Builders and repairers of belt conveyors, fans and farm machines need a four-bolt flange bearing unit: a greased, sealed bearing in its own housing, which bolts to the side of a frame and carries a shaft standing out from it.

The frames are welded and drilled but not machined, so the shaft seldom stands square to the plate. The shafts are plain ground bar without threads, keyways or shoulders, and they run in both directions. The plate behind the unit is flat, so nothing may reach behind the mounting face at any working angle. Sites are wet and dusty. One fitter lifts the unit into place and fixes it with hand tools. When the bearing wears out, a replacement from ordinary trade stock, of any make, must go into the old housing.

| Need | Target or limit |
|---|---|
| Yearly volume | 12,000 |
| Shaft | 90 mm, h7 |
| Frame | four M20 bolts on a 187 mm square; pad 235 mm square |
| Height above the frame | 110 mm at most |
| Mass | 13 kg at most |
| Working load | 10 kN radial at 1,000 rpm, for an L10 life of 10,000 h |
| Jam load, shaft standing | 60 kN radial, no lasting damage |
| Thrust on the plain shaft | 5 kN |
| Shaft out of square | 1.5° in any direction |
| Air temperature | −15 to 80 °C |
| Greasing | from outside while running, DIN 71412 coupler |
| Factory cost | €45 at most |

**Design reasoning**

**What the life and the jam ask of the balls**

10,000 h at 1,000 rpm is 600 million turns. At 10 kN that takes a dynamic rating of 10 × 600^(1/3) = 84 kN. The jam asks for a static rating above 60 kN.

Ten 7/8 inch balls (22.225 mm) on a 125 mm circle give 1.3 × 59.9 × 10^(2/3) × 22.225^1.8 = 96 kN dynamic by ISO 281. By ISO 76 they give 14.47 × 10 × 22.225² = 71.5 kN static. Ten balls of 13/16 inch would give 84 kN and leave no margin. The grooves have a radius of 11.5 mm, 0.517 of the ball, which is close enough for these formulas.

**A shaft that is never square**

At 1.5° a 96 mm long inner ring is out by 96 × tan 1.5° = 2.5 mm from end to end. A rigidly held ball bearing accepts only a fraction of a degree. A spherical roller bearing would align inside itself, but it costs more, carries far more than 84 kN, and needs seals that work at an angle.

I let the whole sealed bearing tilt instead. Its outer ring is a 160 mm sphere, 38 mm wide, in a matching seat, so the seals stay square to the shaft. This is also the form of the standard ISO 9628 insert, which any stockist has.

I set the working limit at 2°. The ball centre lies 42 mm above the frame and the inner ring reaches 39.7 mm back from it. At 2° the ring's chamfered edge still clears the frame plane by about 0.5 mm. The seat is 0.005 mm tight on the sphere, so friction holds the angle while the fitter works.

**Getting the bearing into a one-piece housing**

A split housing would open easily, but it needs joint faces and bolts, and the joint breaks the seat. I keep one piece and cut two opposite loading slots into the seat from the back. The insert goes in edgewise and swings flat, and as long as it lies flat it cannot leave. The slots are 56 mm wide at their mouth and, with draft, still over 53 mm at the height of the ball centre, so inserts up to 52 mm wide pass.

A 4 mm spring pin in the outer ring stands about 2 mm proud inside one slot. It meets the slot's side after 18° and stops the ring from creeping round. The slots end 4 mm above the ball centre, which clears the pin as the insert goes in.

**Gripping plain bar in both directions**

An eccentric collar tightens in one direction only, and these shafts reverse. A tapered sleeve would need room between shaft and ring, where the wall is just 9.7 mm and only 6.4 mm under the raceway.

Two M12 × 1.5 set screws, 120° apart, need no extra room. At 33 N·m each presses with 33 / (0.2 × 0.012) = 13.8 kN, and the far side of the bore answers with another 13.8 kN. With friction of 0.15 that holds 3 × 13.8 × 0.15 = 6.2 kN of thrust. The ring is long on the front side so that the screws sit 13 mm above the boss, where a key reaches them. The 110 mm height limit allows this.

**The iron flange**

Two 4 mm steel pressings round a 38 mm seat would see a mean tension of 60,000 / (2 × 38 × 4) = 197 MPa, about the yield of drawing steel. A welded flange needs a thick turned ring, a plate and stress relief before the seat can be cut. A grey iron casting gives boss, slots and bolt pads in one pour, which saves work.

The boss is 194 mm across at its rim. Its wall is about 18 mm round the seat and 14 mm behind the slots. Counting the boss alone, the section through a slot has about 900 mm² on each side, so the jam load puts a mean tension of 60,000 / 1,800 = 33 MPa on it, in iron of about 225 MPa strength at this thickness.

Four pads, 27 mm high, run from the bolts into the boss. Their flat tops are nearly 42 mm wide and take an M20 washer of 37 mm. The back is relieved by 10 mm between ribs that lie under the pads. This saves mass and leaves less face to machine.

**Grease in, dirt out**

An M10 × 1 nipple screws into the boss midway between two pads. A 4 mm duct leads to a groove 6 mm wide that runs round the seat above the slots. Two 3 mm holes in the outer ring take the grease on to the balls. At 2° of tilt at least 1.7 mm of each hole still lies under the groove.

On each side a nitrile lip, moulded onto a pressed steel ring, rubs on the inner ring at π × 0.1094 × 1,000 / 60 = 5.7 m/s. Nitrile lasts to about 100 °C and lithium grease to about 120 °C, which leaves 20 °C for the bearing's own heat in 80 °C air. The lips lean outward so that spent grease can lift them and leave. Outside each seal a steel slinger turns with the shaft, 0.7 mm from the outer ring at the narrowest, and throws dirt off before it reaches the lip.

**Making 12,000 a year**

- **Housing:** green-sand cast with its back up, so that gate and riser scars are faced away. One core forms relief, bore and slots. There is 2.5 mm of stock on the back and at least that in the seat. Both are turned in one chucking.
- **Rings:** turned from 100Cr6 tube, drilled soft, hardened and ground. The inner ring is hardened only under its raceway, which leaves the set screw threads soft.
- **Cage halves, seal carriers and slingers:** pressed from DC01 strip.
- **Seals:** nitrile, moulded onto the carriers.
- **Bought:** balls, rivets, stop pin, set screws, and the nipple with its valve and dust cap.

**Order of assembly**

1. Set the inner ring to one side in the outer ring, feed in the balls, centre the ring and spread them.
2. Rivet the two cage halves together between the balls.
3. Grease, snap in the seals, press on the slingers and drive in the stop pin.
4. Choose an insert to match the seat, pass it through the slots and swing it flat.
5. Fit the set screws, then the nipple.

**Check against the brief**

- **Volume:** met; 12,000 a year is 50 in each of 240 working days, which every process above can make.
- **Shaft and frame:** met. Bore 90 mm; four 23 mm holes on a 187 mm square in a 235 mm flange.
- **Height:** met. 98.3 mm square to the frame, about 100 mm at 2°.
- **Nothing behind the face:** met, with about 0.9 mm left at 1.5° and 0.5 mm at 2°. At about 2.5° the inner ring would touch the frame.
- **Mass:** met, at under 12 kg: housing under 7.8 kg, rings 3.2 kg, the rest under 1 kg.
- **Hand tools:** met. The set screws take a 6 mm key, the M20 bolts a torque wrench.
- **Life:** met for the radial load. (96 / 10)³ × 10⁶ / 60,000 = 14,700 h. If the full 5 kN of thrust acts all the time as well, the equivalent load is 0.56 × 10 + 1.55 × 5 = 13.4 kN and the life drops to about 6,100 h, a miss. The buyer must say how often that thrust acts; if always, the bearing needs a rating of 113 kN.
- **Jam load:** met by the bearing, at 71.5 kN. The housing is to be tested: I estimate 140 MPa at the edge of the nipple port if the load points there, so the nipple should face away from the load. The bolted joint falls short. M20 bolts at 200 N·m clamp with 50 kN each and hold 4 × 50 × 0.15 = 30 kN by friction. Above that the flange can slip in its 23 mm holes, so this stays open: the frame needs a stop block, which the buyer has yet to agree to.
- **Thrust:** 6.2 kN worked out against 5 kN; to be tested, since it rests on friction. Higher thrust needs a shaft shoulder.
- **Out of square:** met, 2° each way. Nothing stops the insert at 2°, so the fitter must keep to the limit.
- **Temperature:** open. The bearing's rise at 1,000 rpm must be worked out, then tested; above 20 °C the seals need a hotter grade of rubber, such as FKM.
- **Wet and dust:** not shown. The lips and slingers must first pass a spray and dust test.
- **Greasing:** met. The nipple has the DIN 71412 head and stays still while the shaft turns.
- **Replacement:** inserts up to 52 mm wide go in. One that is not matched to the seat may swivel more loosely or stiffly, and it can be greased only if its hole meets the groove. So "any make" is not met yet: the hole positions of trade inserts must be gathered and the groove laid out to reach them.
- **Cost:** not costed. The one-piece iron casting, the pressed strip parts and the standard bought parts serve it, but all parts and work must be priced against €45 before release.

Two more points need the buyer's consent. The screws' cup points mark the shaft, and the dust cap stands 3 mm past the flange.

design.py (build123d, millimetres) builds the pieces and their assembly, and ends with product, the parts list, where each made piece names the folder of its shop programs. Its other words: bodies: what moves as one, the first standing still; joins: how the copies of a body hold; joints: a tree, each at 0 in the pose drawn; holds_by: the pair that keeps a setting, or hand, or load; stops: copies that meet at the end of a range; couples: gears, screws, belts and cables; springs: their two ends; order: each copy with the way it comes from, and how far; show: about six seconds of the product at work; stands: false if it is held, hung or bolted down; mounted: what a wall, door or bench holds; comes_out: pulls right out; planet: wheels on a carrier; part_of: the larger machine; yearly: how many are made in a year; spec: the ratings, loads, sizes and flows of such a product; turn: leaves its place by turning; aside: pushed off its place meanwhile; fills: oil, gas, sand, potting or vacuum in a vessel, not drawn; tolerances: datums, sizes and fits that matter, by piece.

FILE: design.py
"""Four-bolt flange bearing unit UCF 218: a sealed, self-aligning ball bearing insert in a cast-iron flange."""
from math import radians, sqrt, tan

from build123d import *


# Housing, of grey iron GJL-250; z = 0 is the mounting face
FLANGE, BOLT_SQUARE, BOLT_HOLE = 235, 187, 23  # ISO 3228 F218, for M20 bolts
CORNER_R = (FLANGE - BOLT_SQUARE) / 2
PLATE_H, PAD_H, CENTRE_H, BOSS_H = 21, 27, 42, 70
PAD_W, BOSS_D, MOUTH_D = 46.4, 194, 168  # the pads end flush with the corners; the boss has a wall of 18 round the seat
DRAFT, BOSS_DRAFT, MOUTH_DRAFT = 2, 3, 12
RIM_R, EDGE_R, BLEND_R, FOOT_R = 2, 3, 4, 10
RELIEF_DEPTH, RELIEF_RIM, BACK_D = 10, 15, 174
SPHERE_D = 160  # ISO 3228 spherical seat
SEAT_D = SPHERE_D - 0.005  # inserts are matched to their seats, a little tight, to swivel at 6 to 34 N m
STOCK = 2.5  # on the casting's back, and the least in its seat
SLOT_W, SLOT_D, SLOT_H = 56, 171, CENTRE_H + 4  # two loading slots from the back, for any make of insert up to 52 wide; as cast they clear the stop pin on its way in
GREASE_Z, GROOVE_W, GROOVE_D = 11, 6, 162  # grease groove in the seat, above the plane of the balls
PORT_D, PORT_PITCH, PORT_TAPPED, PORT_DEPTH, PORT_H = 10, 1, 8.5, 10.5, 53  # M10x1, square to the boss's wall
DUCT_D, DUCT_DEPTH = 4, 20  # from the port into the groove; the outer ring covers it at full tilt

# Rings; z = 0 is the plane of the balls
BORE, INNER_W, SHORT_END, LAND_D, INNER_CHAMFER = 90, 96, 39.7, 109.4, 1.5  # bore and widths: ISO 9628 size 218
LONG_END = INNER_W - SHORT_END
OUTER_W, OUTER_R = 38, 1  # the round corners lead the sphere into its seat
SHOULDER_D, RECESS_D, GREASE_HOLE = 139.5, 145, 3
SEAL_GROOVE_D, SEAL_Z, SEAL_W, SEAL_R = 146, 14, 2.1, 0.5
LEAD, LEAD_ANGLE = 0.9, 30  # the mouth of the recess, wider than the seal's bead
PIN_D, PIN_L, PIN_Z, PIN_FLOOR = 4, 8, -10, 73.5  # ISO 8752 spring pin; in a loading slot it keeps the outer ring from creeping
SCREW_D, SCREW_PITCH, SCREW_L, SCREW_KEY, SCREW_SOCKET = 12, 1.5, 12, 6, 4.8  # DIN 916 sizes, fine pitch; the knurl on its cup point is left plain
SCREW_Z, SCREW_ANGLES, SCREW_BACK, SCREW_BITE = LONG_END - 15, (60, 180), 0.5, 0.2

# Balls and cage
BALLS, BALL_D, PITCH_D = 10, 22.225, 125  # 7/8 inch balls, for ratings of 96 kN dynamic and 71.5 kN static
RACE_R, RADIAL_PLAY = 11.5, 0.03  # grooves as close round the balls as ISO 76 and ISO 281 ask for these ratings
INNER_RACE = (PITCH_D - BALL_D) / 2 - RADIAL_PLAY / 4 + RACE_R  # radii to the centres of the grooves' arcs
OUTER_RACE = (PITCH_D + BALL_D) / 2 + RADIAL_PLAY / 4 - RACE_R
CAGE_T, CAGE_W, POCKET_R, CAGE_BEND = 1.9, 13, 11.3, 5  # two waved ribbons, riveted face to face
RIVET_D, RIVET_HOLE, RIVET_HEAD_D, RIVET_HEAD_H = 3, 3.1, 5.2, 1.8

# Seals and slingers
CARRIER_T, CARRIER_ID, CARRIER_OD = 0.76, 116, 142
RIB_D, RIB_W, RIB_H, RIB_BEND = 128, 4, 2, 2.3  # a ring rib keeps the carrier from dishing under grease pressure
SKIN_T, LIP_Z, LIP_ROOT = 0.8, 17.3, 1  # the lip lifts at about 0.2 bar and lets spent grease out
CREST_Z, CREST_W = 15.4, 0.3  # of the bead
BEAD_SQUEEZE, LIP_SQUEEZE = 0.25, 0.4  # the rubber stands this far into its groove and its land
SLINGER_T, SLINGER_D, SLINGER_BORE, SLINGER_BEND = 0.91, 143.6, LAND_D - 0.1, 1.8
SKIRT_Z, SLINGER_Z, COLLAR_Z = 16.8, 19.7, 24.5  # pressed on by a stepped sleeve that bottoms on the inner ring's end

# Nipple and cap; z = 0 is the underside of the hexagon
THREAD_L, HEX_AF, HEX_H, NIPPLE_H = 8, 11, 7, 18  # long pattern; its M10x1 thread is tapered, and locks and seals in the port
NECK_D, NECK_Z, HEAD_D, HEAD_Z = 5.4, 13, 6.5, 15  # DIN 71412 head
VALVE_D, INLET_D, VALVE_SEAT, SPRING_WIRE = 3, 2, NIPPLE_H - 0.5, 0.3  # check ball and spring
VALVE_Z = VALVE_SEAT - sqrt(VALVE_D**2 - INLET_D**2) / 2
SPRING_FROM, SPRING_TO = 1 - THREAD_L, VALVE_Z - 1
CAP_D, CAP_H, BRIM_D = 13.5, 21, 17
CAP_WALL, SLEEVE_BORE, EYE_BORE, EYE_D = 0.8, 7.4, 10.2, 14.5
NIBS, NIB_W, BARB = 3, 1.2, 0.3  # they catch behind the nipple's head, and the thin sleeve gives between them
STRAP_T, STRAP_W, LOOP_OUT, LOOP_R, CAP_TURN = 1.2, 5, 16, 7, -45

PORT = Pos(BOSS_D / 2 + (BOSS_H - PORT_H) * tan(radians(BOSS_DRAFT)), 0, PORT_H) * Rot(Y=90 - BOSS_DRAFT)
NIPPLE = PORT * Pos(Z=STRAP_T)
PIN = Pos(0, PIN_FLOOR, PIN_Z) * Rot(X=-90)
BOLTS = GridLocations(BOLT_SQUARE, BOLT_SQUARE, 2, 2)
POCKETS = PolarLocations(PITCH_D / 2, BALLS)
RIVETS = PolarLocations(PITCH_D / 2, BALLS, 180 / BALLS)
ON_BASE = (Align.CENTER, Align.CENTER, Align.MIN)


def edges_at(builder, z):
    return builder.edges().filter_by(lambda e: all(abs((e @ t).Z - z) < 1e-3 for t in (0, 0.5, 1)))


def corner_at(sketch, x, y):
    return sketch.vertices().sort_by_distance((x, y))[0]


def radial(angle, radius):
    """A place on a set screw's axis, z outward."""
    return Rot(Z=angle) * Pos(radius, 0, SCREW_Z) * Rot(Y=90)


def make_casting():
    """The housing as it leaves the sand."""
    seat_low, seat_high = CENTRE_H - OUTER_W / 2, CENTRE_H + OUTER_W / 2
    cored = sqrt(SPHERE_D**2 - OUTER_W**2) / 2 - STOCK
    lean = tan(radians(MOUTH_DRAFT))
    with BuildPart() as pad:
        with BuildSketch(Plane.XY.offset(PLATE_H - EDGE_R)):
            SlotCenterToCenter(BOLT_SQUARE * sqrt(2), PAD_W)
        extrude(amount=PAD_H - PLATE_H + EDGE_R, taper=DRAFT)
        fillet(edges_at(pad, PAD_H), RIM_R)
    with BuildPart() as relief:
        with BuildSketch(Plane.XY.offset(-STOCK)) as outline:
            Rectangle(FLANGE - 2 * RELIEF_RIM, FLANGE - 2 * RELIEF_RIM)
            for angle in (45, -45):  # ribs under the pads
                Rectangle(2 * FLANGE, 2 * CORNER_R, rotation=angle, mode=Mode.SUBTRACT)
            Circle(BACK_D / 2 + BLEND_R)
            fillet(outline.vertices(), BLEND_R)
        extrude(amount=STOCK + RELIEF_DEPTH, taper=BOSS_DRAFT)
        fillet(edges_at(relief, RELIEF_DEPTH), EDGE_R)
    with BuildPart() as slots:
        with BuildSketch(Plane.XY.offset(RELIEF_DEPTH)) as outline:
            Circle(SLOT_D / 2)
            Rectangle(SLOT_W, FLANGE, mode=Mode.INTERSECT)
            fillet(outline.vertices(), BLEND_R)
        extrude(amount=SLOT_H - RELIEF_DEPTH, taper=DRAFT)
        fillet(edges_at(slots, SLOT_H), RIM_R)
    with BuildPart() as casting:
        # plate and boss
        with BuildSketch(Plane.XY.offset(-STOCK)):
            RectangleRounded(FLANGE, FLANGE, CORNER_R)
        extrude(amount=STOCK + PLATE_H, taper=DRAFT)
        fillet(edges_at(casting, PLATE_H), EDGE_R)
        with Locations((0, 0, PLATE_H)):
            Cone(BOSS_D / 2 + (BOSS_H - PLATE_H) * tan(radians(BOSS_DRAFT)), BOSS_D / 2, BOSS_H - PLATE_H, align=ON_BASE)
        fillet(edges_at(casting, PLATE_H).sort_by(SortBy.LENGTH)[-1], FOOT_R)
        # bolt pads, run in to the boss
        add([pad.part.rotate(Axis.Z, angle) for angle in (45, -45)])
        fillet(casting.edges(Select.NEW), BLEND_R)
        # relief in the back, cored bore and dished mouth
        add(relief.part, mode=Mode.SUBTRACT)
        with BuildSketch(Plane.XZ) as bore:
            Polygon((0, RELIEF_DEPTH), (BACK_D / 2, RELIEF_DEPTH), (BACK_D / 2 - (seat_low - RELIEF_DEPTH) * lean, seat_low),
                    (cored, seat_low), (cored - OUTER_W * tan(radians(DRAFT)), seat_high),
                    (MOUTH_D / 2 - (BOSS_H - seat_high) * lean, seat_high), (MOUTH_D / 2, BOSS_H), (0, BOSS_H), align=None)
            fillet(bore.vertices().filter_by(lambda v: v.X > cored + 1 and RELIEF_DEPTH < v.Y < BOSS_H), EDGE_R)
        revolve(axis=Axis.Z, mode=Mode.SUBTRACT)
        fillet(edges_at(casting, BOSS_H), RIM_R)
        add(slots.part, mode=Mode.SUBTRACT)
    return casting.part


def make_housing():
    core = (PORT_D - PORT_PITCH) / 2
    with BuildPart() as housing:
        add(make_casting())
        split(bisect_by=Plane.XY)  # mounting face
        with BuildSketch(Plane.XZ):  # seat and grease groove
            with Locations((0, CENTRE_H)):
                Circle(SEAT_D / 2)
            with Locations((0, CENTRE_H + GREASE_Z)):
                Rectangle(GROOVE_D, GROOVE_W)
            split(bisect_by=Plane.YZ)
        revolve(axis=Axis.Z, mode=Mode.SUBTRACT)
        with Locations(BOLTS.locations):
            Hole(BOLT_HOLE / 2)
        with Locations(PORT):
            Hole(PORT_D / 2, PORT_TAPPED)
            Hole(core, PORT_DEPTH)
            Hole(DUCT_D / 2, DUCT_DEPTH)
        with Locations(PORT * Pos(Z=-PORT_DEPTH) * Rot(X=180)):  # the tap drill's point
            Cone(core, 0, core * tan(radians(31)), align=ON_BASE, mode=Mode.SUBTRACT)
    return housing.part


def make_outer_ring():
    with BuildPart() as ring:
        with BuildSketch(Plane.XZ) as section:
            Circle(SPHERE_D / 2)
            Rectangle(2 * SPHERE_D, OUTER_W, mode=Mode.INTERSECT)
            fillet(section.vertices().filter_by(lambda v: v.Y != 0), OUTER_R)
            Rectangle(SHOULDER_D, OUTER_W, mode=Mode.SUBTRACT)
            with GridLocations(0, 2 * SEAL_Z + SEAL_W, 1, 2):
                RectangleRounded(SEAL_GROOVE_D, SEAL_W, SEAL_R, mode=Mode.SUBTRACT)
            with GridLocations(0, OUTER_W, 1, 2):
                Rectangle(RECESS_D, OUTER_W - 2 * SEAL_Z, mode=Mode.SUBTRACT)
            with Locations((OUTER_RACE, 0)):
                Circle(RACE_R, mode=Mode.SUBTRACT)
            with Locations(Pos(Y=-OUTER_W / 2), Pos(Y=OUTER_W / 2) * Rot(Z=180)):  # lead-ins for the seals
                Trapezoid(RECESS_D + 2 * LEAD, LEAD / tan(radians(LEAD_ANGLE)), 90 - LEAD_ANGLE, align=(Align.CENTER, Align.MIN), mode=Mode.SUBTRACT)
            split(bisect_by=Plane.YZ)
        revolve(axis=Axis.Z)
        with Locations(Pos(Z=GREASE_Z) * Rot(Y=90)):
            Hole(GREASE_HOLE / 2)
        with Locations(PIN):
            Cylinder(PIN_D / 2, PIN_L, align=ON_BASE, mode=Mode.SUBTRACT)
    return ring.part


def make_inner_ring():
    with BuildPart() as ring:
        with BuildSketch(Plane.XZ) as section:
            with Locations((BORE / 2, -SHORT_END)):
                Rectangle((LAND_D - BORE) / 2, INNER_W, align=Align.MIN)
            chamfer(section.vertices(), INNER_CHAMFER)
            with Locations((INNER_RACE, 0)):
                Circle(RACE_R, mode=Mode.SUBTRACT)
        revolve(axis=Axis.Z)
        with Locations([radial(angle, LAND_D / 2) for angle in SCREW_ANGLES]):
            Hole(SCREW_D / 2, LAND_D / 4)
    return ring.part


def make_waves(lift):
    """All that lies under a face of the cage: the ball side at lift 0, the outside at CAGE_T."""
    reach = PITCH_D / 2 + 2 * POCKET_R
    with BuildPart() as waves:
        with Locations((0, 0, lift)):
            Cylinder(reach, 2 * POCKET_R, align=(Align.CENTER, Align.CENTER, Align.MAX))
        with Locations(POCKETS.locations):
            Sphere(POCKET_R + lift)
        fillet(edges_at(waves, lift).filter_by(lambda e: e.radius < BALL_D), CAGE_BEND - lift)
    return waves.part


def make_cage_half():
    with BuildPart() as cage:
        add(make_waves(CAGE_T))
        add(make_waves(0), mode=Mode.SUBTRACT)
        with BuildSketch():
            Circle((PITCH_D + CAGE_W) / 2)
            Circle((PITCH_D - CAGE_W) / 2, mode=Mode.SUBTRACT)
        extrude(amount=BALL_D, mode=Mode.INTERSECT)
        with Locations(RIVETS.locations):
            Hole(RIVET_HOLE / 2)
    return cage.part


def rib_line(lift=0):
    """The corners of the carrier's section, from its bore to its rim, on the side of the balls."""
    low, high, inner, outer = SEAL_Z + lift, SEAL_Z + RIB_H + lift, (RIB_D - RIB_W) / 2, (RIB_D + RIB_W) / 2
    return [(CARRIER_ID / 2, low), (inner - RIB_H, low), (inner, high), (outer, high), (outer + RIB_H, low), (CARRIER_OD / 2, low)]


def make_seal_carrier(thickness=CARRIER_T):
    with BuildPart() as carrier:
        with BuildSketch(Plane.XZ):
            with BuildLine():
                FilletPolyline(rib_line(), radius=RIB_BEND)
                offset(amount=thickness, side=Side.LEFT)
            make_face()
        revolve(axis=Axis.Z)
    return carrier.part


def make_seal():
    """Rubber on the carrier's outer side: a ramped bead for the outer ring's groove and a lip that leans outward."""
    bore, rim, web, top = CARRIER_ID / 2, CARRIER_OD / 2, SEAL_Z + CARRIER_T + SKIN_T, SEAL_Z + SEAL_W
    crest, tip, heel = SEAL_GROOVE_D / 2 + BEAD_SQUEEZE, LAND_D / 2 - LIP_SQUEEZE, bore - LIP_ROOT
    toe = crest - (CREST_Z - SEAL_Z) * tan(radians(LEAD_ANGLE))
    with BuildPart() as seal:
        add(make_seal_carrier(CARRIER_T + SKIN_T))
        with BuildSketch(Plane.XZ):
            Polygon((rim, SEAL_Z), (toe, SEAL_Z), (crest, CREST_Z), (crest, CREST_Z + CREST_W), (RECESS_D / 2 + 0.1, top),
                    (RECESS_D / 2 - 0.2, top), (RECESS_D / 2 - 0.6, web), (rim, web), align=None)
            Polygon((heel, SEAL_Z), (bore, SEAL_Z), (bore, web), (heel, web), (tip + 0.6, LIP_Z + 0.4), (tip, LIP_Z), (tip, LIP_Z - 0.4), align=None)
        revolve(axis=Axis.Z)
        add(make_seal_carrier(), mode=Mode.SUBTRACT)
    return seal.part


def make_slinger():
    bore, rim, under = SLINGER_BORE / 2, SLINGER_D / 2, SLINGER_Z - SLINGER_T
    with BuildPart() as slinger:
        with BuildSketch(Plane.XZ) as section:
            Polygon((bore, COLLAR_Z), (bore, under), (rim - SLINGER_T, under), (rim - SLINGER_T, SKIRT_Z),
                    (rim, SKIRT_Z), (rim, SLINGER_Z), (bore + SLINGER_T, SLINGER_Z), (bore + SLINGER_T, COLLAR_Z), align=None)
            fillet([corner_at(section, bore, under), corner_at(section, rim, SLINGER_Z)], SLINGER_BEND + SLINGER_T)
            fillet([corner_at(section, bore + SLINGER_T, SLINGER_Z), corner_at(section, rim - SLINGER_T, under)], SLINGER_BEND)
        revolve(axis=Axis.Z)
    return slinger.part


def make_nipple_cap():
    """As fitted: a thin skirt and sleeve under a lid, and the tether bent round to its eye under the hexagon."""
    top, sleeve, nib = CAP_H - STRAP_T, SLEEVE_BORE / 2, HEAD_D / 2 - BARB
    catch = HEAD_Z - BARB * (HEAD_Z - NECK_Z) / ((HEAD_D - NECK_D) / 2)  # where the nibs lie on the cone under the head
    with BuildPart() as cap:
        with BuildSketch(Plane.XZ):
            Polygon((nib, catch), (nib, catch - 0.4), (sleeve, NECK_Z - 1), (sleeve, HEAD_Z), (HEAD_D / 2, HEAD_Z), align=None)
        revolve(axis=Axis.Z)
        with PolarLocations(sleeve, NIBS):
            Box(SLEEVE_BORE, NIB_W, 2 * CAP_H, mode=Mode.INTERSECT)
        with BuildSketch(Plane.XZ):
            for inside, low in ((sleeve, NECK_Z - 1), (CAP_D / 2 - CAP_WALL, HEX_H + 0.3)):
                with Locations((inside, low)):
                    Rectangle(CAP_WALL, top - low, align=Align.MIN)
            Polygon((0, top), (BRIM_D / 2, top), (BRIM_D / 2, CAP_H), (0, CAP_H + 0.3), align=None)
            with Locations((EYE_BORE / 2, -STRAP_T)):
                Rectangle((EYE_D - EYE_BORE) / 2, STRAP_T, align=Align.MIN)
        revolve(axis=Axis.Z)
        with BuildSketch(Plane.XZ):
            with BuildLine():
                FilletPolyline((CAP_D / 2, 0), (LOOP_OUT, 0), (LOOP_OUT, top), (CAP_D / 2, top), radius=LOOP_R)
                offset(amount=STRAP_T, side=Side.RIGHT)
            make_face()
        extrude(amount=STRAP_W / 2, both=True)
    return cap.part


def make_grease_nipple():
    collar = HEX_AF / 2 - 1
    with BuildPart() as nipple:
        with BuildSketch():
            RegularPolygon(HEX_AF / 2, 6, major_radius=False)
        extrude(amount=HEX_H)
        with BuildSketch(Plane.XZ):
            Polygon((0, -THREAD_L), (PORT_D / 2, -THREAD_L), (PORT_D / 2, 0), (collar, 0), (collar, NECK_Z - 4), (NECK_D / 2, NECK_Z),
                    (HEAD_D / 2, HEAD_Z), (HEAD_D / 2, HEAD_Z + 0.8), (INLET_D, NIPPLE_H), (0, NIPPLE_H), align=None)
        revolve(axis=Axis.Z)
        Hole(INLET_D / 2)
        with Locations((0, 0, SPRING_FROM)):
            Cylinder(VALVE_D / 2 + 0.4, VALVE_SEAT - SPRING_FROM, align=ON_BASE, mode=Mode.SUBTRACT)
    return nipple.part


def make_set_screw():
    """Origin at the cup point."""
    with BuildPart() as screw:
        Cylinder(SCREW_D / 2, SCREW_L, align=ON_BASE)
        chamfer(edges_at(screw, 0), 2)
        chamfer(edges_at(screw, SCREW_L), 0.8)
        Cone(3.7, 0, 2, align=ON_BASE, mode=Mode.SUBTRACT)
        with BuildSketch(Plane.XY.offset(SCREW_L)):
            RegularPolygon(SCREW_KEY / 2, 6, major_radius=False)
        extrude(amount=-SCREW_SOCKET, mode=Mode.SUBTRACT)
    return screw.part


def make_ball(d=BALL_D):
    with BuildPart() as ball:
        Sphere(d / 2)
    return ball.part


def make_cage_rivet():
    """As set, with a round head on each cage half; z = 0 is under the upper head."""
    head = RIVET_HEAD_D / 2
    with BuildPart() as rivet:
        with BuildSketch(Plane.XZ):
            with BuildLine():
                Polyline((0, -CAGE_T), (RIVET_D / 2, -CAGE_T), (RIVET_D / 2, 0), (head, 0))
                RadiusArc((head, 0), (0, RIVET_HEAD_H), -(head**2 + RIVET_HEAD_H**2) / (2 * RIVET_HEAD_H))
                Line((0, RIVET_HEAD_H), (0, -CAGE_T))
            make_face()
        revolve(axis=Axis.Z)
        mirror(about=Plane.XY.offset(-CAGE_T))
    return rivet.part


def make_stop_pin():
    """As squeezed in its hole; 4.4 across when free."""
    with BuildPart() as pin:
        with BuildSketch():
            Circle(PIN_D / 2)
            Circle(0.3 * PIN_D, mode=Mode.SUBTRACT)
            Rectangle(0.4, PIN_D, align=(Align.CENTER, Align.MIN), mode=Mode.SUBTRACT)
        extrude(amount=PIN_L)
    return pin.part


def make_nipple_spring():
    """As fitted, between the nipple's lip and the check ball; it holds the ball on its seat."""
    with BuildPart() as spring:
        Cylinder(VALVE_D / 2 - 0.1, SPRING_TO - SPRING_FROM, align=ON_BASE)
        Hole(VALVE_D / 2 - 0.1 - SPRING_WIRE)
    return spring.part


if __name__ == "__main__":
    centre = Pos(Z=CENTRE_H)
    sides = [centre, centre * Rot(X=180)]
    ball, cage, rivet, screw = make_ball(), make_cage_half(), make_cage_rivet(), make_set_screw()
    carrier, seal, slinger = make_seal_carrier(), make_seal(), make_slinger()
    assembly = Compound(children=[
        Location() * make_housing(),  # Housing-1
        centre * make_outer_ring(),  # Outer ring-1
        centre * PIN * make_stop_pin(),  # Stop pin-1
        centre * make_inner_ring(),  # Inner ring-1
        *[centre * place * ball for place in POCKETS],  # Ball
        *[side * cage for side in sides],  # Cage half
        *[centre * place * Pos(Z=CAGE_T) * rivet for place in RIVETS],  # Cage rivet
        *[side * carrier for side in sides],  # Seal carrier
        *[side * seal for side in sides],  # Seal
        *[side * slinger for side in sides],  # Slinger
        *[centre * radial(angle, BORE / 2 + SCREW_BACK) * screw for angle in SCREW_ANGLES],  # Set screw
        NIPPLE * make_grease_nipple(),  # Grease nipple-1
        NIPPLE * Pos(Z=VALVE_Z) * make_ball(VALVE_D),  # Nipple ball-1
        NIPPLE * Pos(Z=SPRING_FROM) * make_nipple_spring(),  # Nipple spring-1
        NIPPLE * Rot(Z=CAP_TURN) * make_nipple_cap(),  # Nipple cap-1
    ])

CENTRE, UP, DOWN = [0, 0, CENTRE_H], [0, 0, 1], [0, 0, -1]
NIPPLE_WAY, NIPPLE_UNIT = list(Plane(PORT).z_dir), "long grease nipple M10x1, 26 overall, DIN 71412 head, with sprung check ball and tethered dust cap"
CAGE_RATIO = (1 - BALL_D / PITCH_D) / 2  # turns of the cage, and of a ball in it, for one of the shaft
BALL_RATIO = -CAGE_RATIO * (PITCH_D + BALL_D) / BALL_D
CREEP = 18.1  # degrees until the stop pin meets the side of its slot
TIGHT = -360 * (SCREW_BACK + SCREW_BITE) / SCREW_PITCH  # degrees until a cup point has bitten into the host's shaft, which is its only stop
balls = range(1, BALLS + 1)
rivets = [f"Cage rivet-{k}" for k in balls]
screw_ways = {k: list(Plane(radial(angle, 0)).z_dir) for k, angle in enumerate(SCREW_ANGLES, 1)}
to_gap = {k: (180 - (k - 1) * 360 / BALLS) % 360 - 180 for k in balls}  # the balls go in at +x and are spread from there


def on_nipple(z):
    return list((NIPPLE * Pos(Z=z)).position)


product = {
    "name": "Four-bolt flange bearing unit UCF 218",
    "yearly": 12000,
    "part_of": "belt conveyor",
    "stands": False,
    "mounted": ["Housing-1"],
    "pieces": {
        "Housing": {"folder": "housing", "material": "cast iron", "finish": "#4a7048 paint"},
        "Outer ring": {"folder": "outer_ring", "material": "bearing steel 100Cr6", "finish": "steel"},
        "Inner ring": {"folder": "inner_ring", "material": "bearing steel 100Cr6", "finish": "steel"},
        "Cage half": {"folder": "cage_half", "material": "steel DC01", "finish": "steel"},
        "Seal carrier": {"folder": "seal_carrier", "material": "steel DC01", "finish": "steel"},
        "Seal": {"folder": "seal", "material": "rubber NBR", "finish": "black rubber"},
        "Slinger": {"folder": "slinger", "material": "steel DC01", "finish": "blackened steel"},
        "Ball": {"bought": f"BALL {BALL_D}"},
        "Cage rivet": {"bought": f"RIVET {RIVET_D}x{2 * CAGE_T}"},
        "Stop pin": {"bought": f"slotted spring pin ISO 8752 {PIN_D} x {PIN_L}", "material": "spring steel", "finish": "blackened steel"},
        "Set screw": {"bought": f"knurled cup point socket set screw M12x1.5 x {SCREW_L}, 45H", "material": "alloy steel 42CrMo4", "finish": "blackened steel",
                      "threads": [{"male": True, "d": SCREW_D, "pitch": SCREW_PITCH, "from": [0, 0, 0], "to": [0, 0, SCREW_L]}]},
        "Grease nipple": {"bought": NIPPLE_UNIT, "material": "free-cutting steel 11SMnPb30", "finish": "zinc steel",
                          "threads": [{"male": True, "d": PORT_D, "pitch": PORT_PITCH, "from": [0, 0, 0], "to": [0, 0, -THREAD_L]}]},
        "Nipple ball": {"bought": NIPPLE_UNIT, "material": "bearing steel 100Cr6", "finish": "steel"},
        "Nipple spring": {"bought": NIPPLE_UNIT, "material": "spring steel", "finish": "steel"},
        "Nipple cap": {"bought": NIPPLE_UNIT, "material": "LDPE", "finish": "#14c828 plastic"},
    },
    "bodies": {
        "housing": ["Housing-1", "Grease nipple-1", "Nipple cap-1"],
        "outer": ["Outer ring-1", "Stop pin-1", "Seal carrier-1", "Seal carrier-2", "Seal-1", "Seal-2"],
        "inner": ["Inner ring-1", "Slinger-1", "Slinger-2"],
        "cage": ["Cage half-1", "Cage half-2", *rivets],
        **{f"ball {k}": [f"Ball-{k}"] for k in balls},
        **{f"screw {k}": [f"Set screw-{k}"] for k in screw_ways},
        "check ball": ["Nipple ball-1"],
    },
    "joins": [
        *[[rivet, f"Cage half-{k}", "stake"] for rivet in rivets for k in (1, 2)],
        *[[f"Seal-{k}", f"Seal carrier-{k}", "overmould"] for k in (1, 2)],
        *[[f"Seal-{k}", "Outer ring-1", "snap"] for k in (1, 2)],
        *[[f"Slinger-{k}", "Inner ring-1", "press"] for k in (1, 2)],
        ["Stop pin-1", "Outer ring-1", "press"],
        ["Nipple cap-1", "Grease nipple-1", "snap"],
    ],
    "joints": [
        # The tight seat holds the angle. 2 degrees is the working limit and no stop: a bar through the bore swings the insert right out
        {"name": "align", "type": "ball", "on": "housing", "moves": "outer", "at": CENTRE, "axis": UP,
         "range": {"tilt": [-2, 2], "lean": [-2, 2], "turn": [-CREEP, CREEP]}, "holds_by": ["Outer ring-1", "Housing-1"]},
        {"name": "shaft", "type": "hinge", "on": "outer", "moves": "inner", "at": CENTRE, "axis": UP},
        {"name": "cage", "type": "hinge", "on": "outer", "moves": "cage", "at": CENTRE, "axis": UP},
        *[{"name": f"roll {k}", "type": "hinge", "on": "cage", "moves": f"ball {k}", "at": list(place.position + Vector(CENTRE)), "axis": UP} for k, place in zip(balls, POCKETS)],
        *[{"name": f"lock {k}", "type": "screw", "on": "inner", "moves": f"screw {k}", "at": [0, 0, CENTRE_H + SCREW_Z], "axis": way,
           "pitch": SCREW_PITCH, "range": [TIGHT, 7 * 360], "comes_out": True} for k, way in screw_ways.items()],
        {"name": "valve", "type": "slide", "on": "housing", "moves": "check ball", "at": on_nipple(VALVE_Z), "axis": NIPPLE_WAY, "range": [-2, 0], "holds_by": "load"},
    ],
    "stops": [{"joint": "valve", "at": 0, "between": ["Nipple ball-1", "Grease nipple-1"]},
              *[{"joint": "align.turn", "at": at, "between": ["Stop pin-1", "Housing-1"]} for at in (-CREEP, CREEP)]],
    "springs": [{"copy": "Nipple spring-1", "from": ["housing", on_nipple(SPRING_FROM)], "to": ["check ball", on_nipple(SPRING_TO)]}],
    "couples": [
        {"follows": "cage", "drive": "shaft", "ratio": CAGE_RATIO, "between": ["Ball-1", "Outer ring-1"], "friction": True, "planet": True},
        *[{"follows": f"roll {k}", "drive": "shaft", "ratio": BALL_RATIO, "between": [f"Ball-{k}", "Inner ring-1"], "friction": True, "planet": True} for k in balls],
    ],
    "order": [
        {"put": ["Housing-1"]},
        {"group": "insert", "steps": [
            {"put": ["Outer ring-1"]},
            {"put": ["Inner ring-1"], "from": UP, "travel": 70},
            # all the balls go in before the ring is centred, and are spread together; listed one by one
            *[{"put": [f"Ball-{k}"], "turn": {"at": CENTRE, "axis": UP, "angle": to_gap[k]}, "path": [[-5, 0, 0], [0, 0, 80]], "aside": {"Inner ring-1": [-12, 0, 0]}}
              for k in sorted(balls, key=lambda k: -abs(to_gap[k]))],
            {"put": ["Cage half-2"], "from": DOWN, "travel": 60},
            {"put": ["Cage half-1"], "from": UP, "travel": 70},
            {"put": rivets, "from": UP, "travel": 70},
            # the rubber is moulded onto its carrier, not laid on
            *[step for k, way in ((1, UP), (2, DOWN)) for step in (
                {"group": f"seal {k}", "steps": [{"put": [f"Seal carrier-{k}"]}, {"put": [f"Seal-{k}"], "from": way, "travel": 10}]},
                {"put": [f"@seal {k}"], "from": way, "travel": 50},
                {"put": [f"Slinger-{k}"], "from": way, "travel": 50})],
            {"put": ["Stop pin-1"], "from": [0, 1, 0], "travel": 10},
        ]},
        {"put": ["@insert"], "turn": {"at": CENTRE, "axis": [0, 1, 0], "angle": 90}, "from": DOWN, "travel": 130},
        *[{"put": [f"Set screw-{k}"], "from": way, "travel": 15} for k, way in screw_ways.items()],
        {"put": ["Grease nipple-1", "Nipple ball-1", "Nipple spring-1", "Nipple cap-1"], "from": NIPPLE_WAY, "travel": 15},
    ],
    # only its grip holds a slinger, so the whole band of the collar's bore lies under the land
    "tolerances": {"Slinger": {"features": [{"at": [SLINGER_BORE / 2, 0, COLLAR_Z - 1], "size": [-0.13, 0.02]}]}},
    "fills": [{"in": "Outer ring-1", "of": "lithium grease", "litres": 0.04}],  # a third of the free room between the rings and seals
    "show": [
        {"move": {"lock 1": TIGHT, "lock 2": TIGHT}, "seconds": 1},
        {"move": {"shaft": 360}, "seconds": 2, "steady": True},
        {"move": {"shaft": 540, "align.tilt": 2}, "seconds": 1, "steady": True},
        {"move": {"shaft": 900, "align.tilt": -2}, "seconds": 2, "steady": True},
        {"move": {"shaft": 1080, "align.tilt": 0}, "seconds": 1, "steady": True},
    ],
    "spec": {
        "size": [FLANGE, FLANGE, CENTRE_H + LONG_END],  # the dust cap stands 3 past the flange
        "grams": 11300,
        "mates": [["Housing-1", "UCF 218"], ["Housing-1", f"holes {BOLT_SQUARE}"], ["Inner ring-1", f"shaft {BORE} h7"], ["Grease nipple-1", "DIN 71412 coupler"]],
        # the static rating, a quarter of it as thrust (over 6 kN a shoulder of the host's shaft backs the set screws), and the set screws' tightening torque
        "loads": [{"on": "Inner ring-1", "newtons": 71500, "way": [1, 0, 0], "at": CENTRE}, {"on": "Inner ring-1", "newtons": 18000, "way": UP, "at": CENTRE},
                  {"joint": "lock 1", "newton_metres": 33}],
        "flows": [{"of": "grease", "bar": 5, "in": on_nipple(NIPPLE_H - 0.05), "out": [SHOULDER_D / 2 - 0.5, 0, CENTRE_H + GREASE_Z],
                   "open": {"valve": -2}, "shut": {"valve": 0}, "bore": 2}],
    },
}
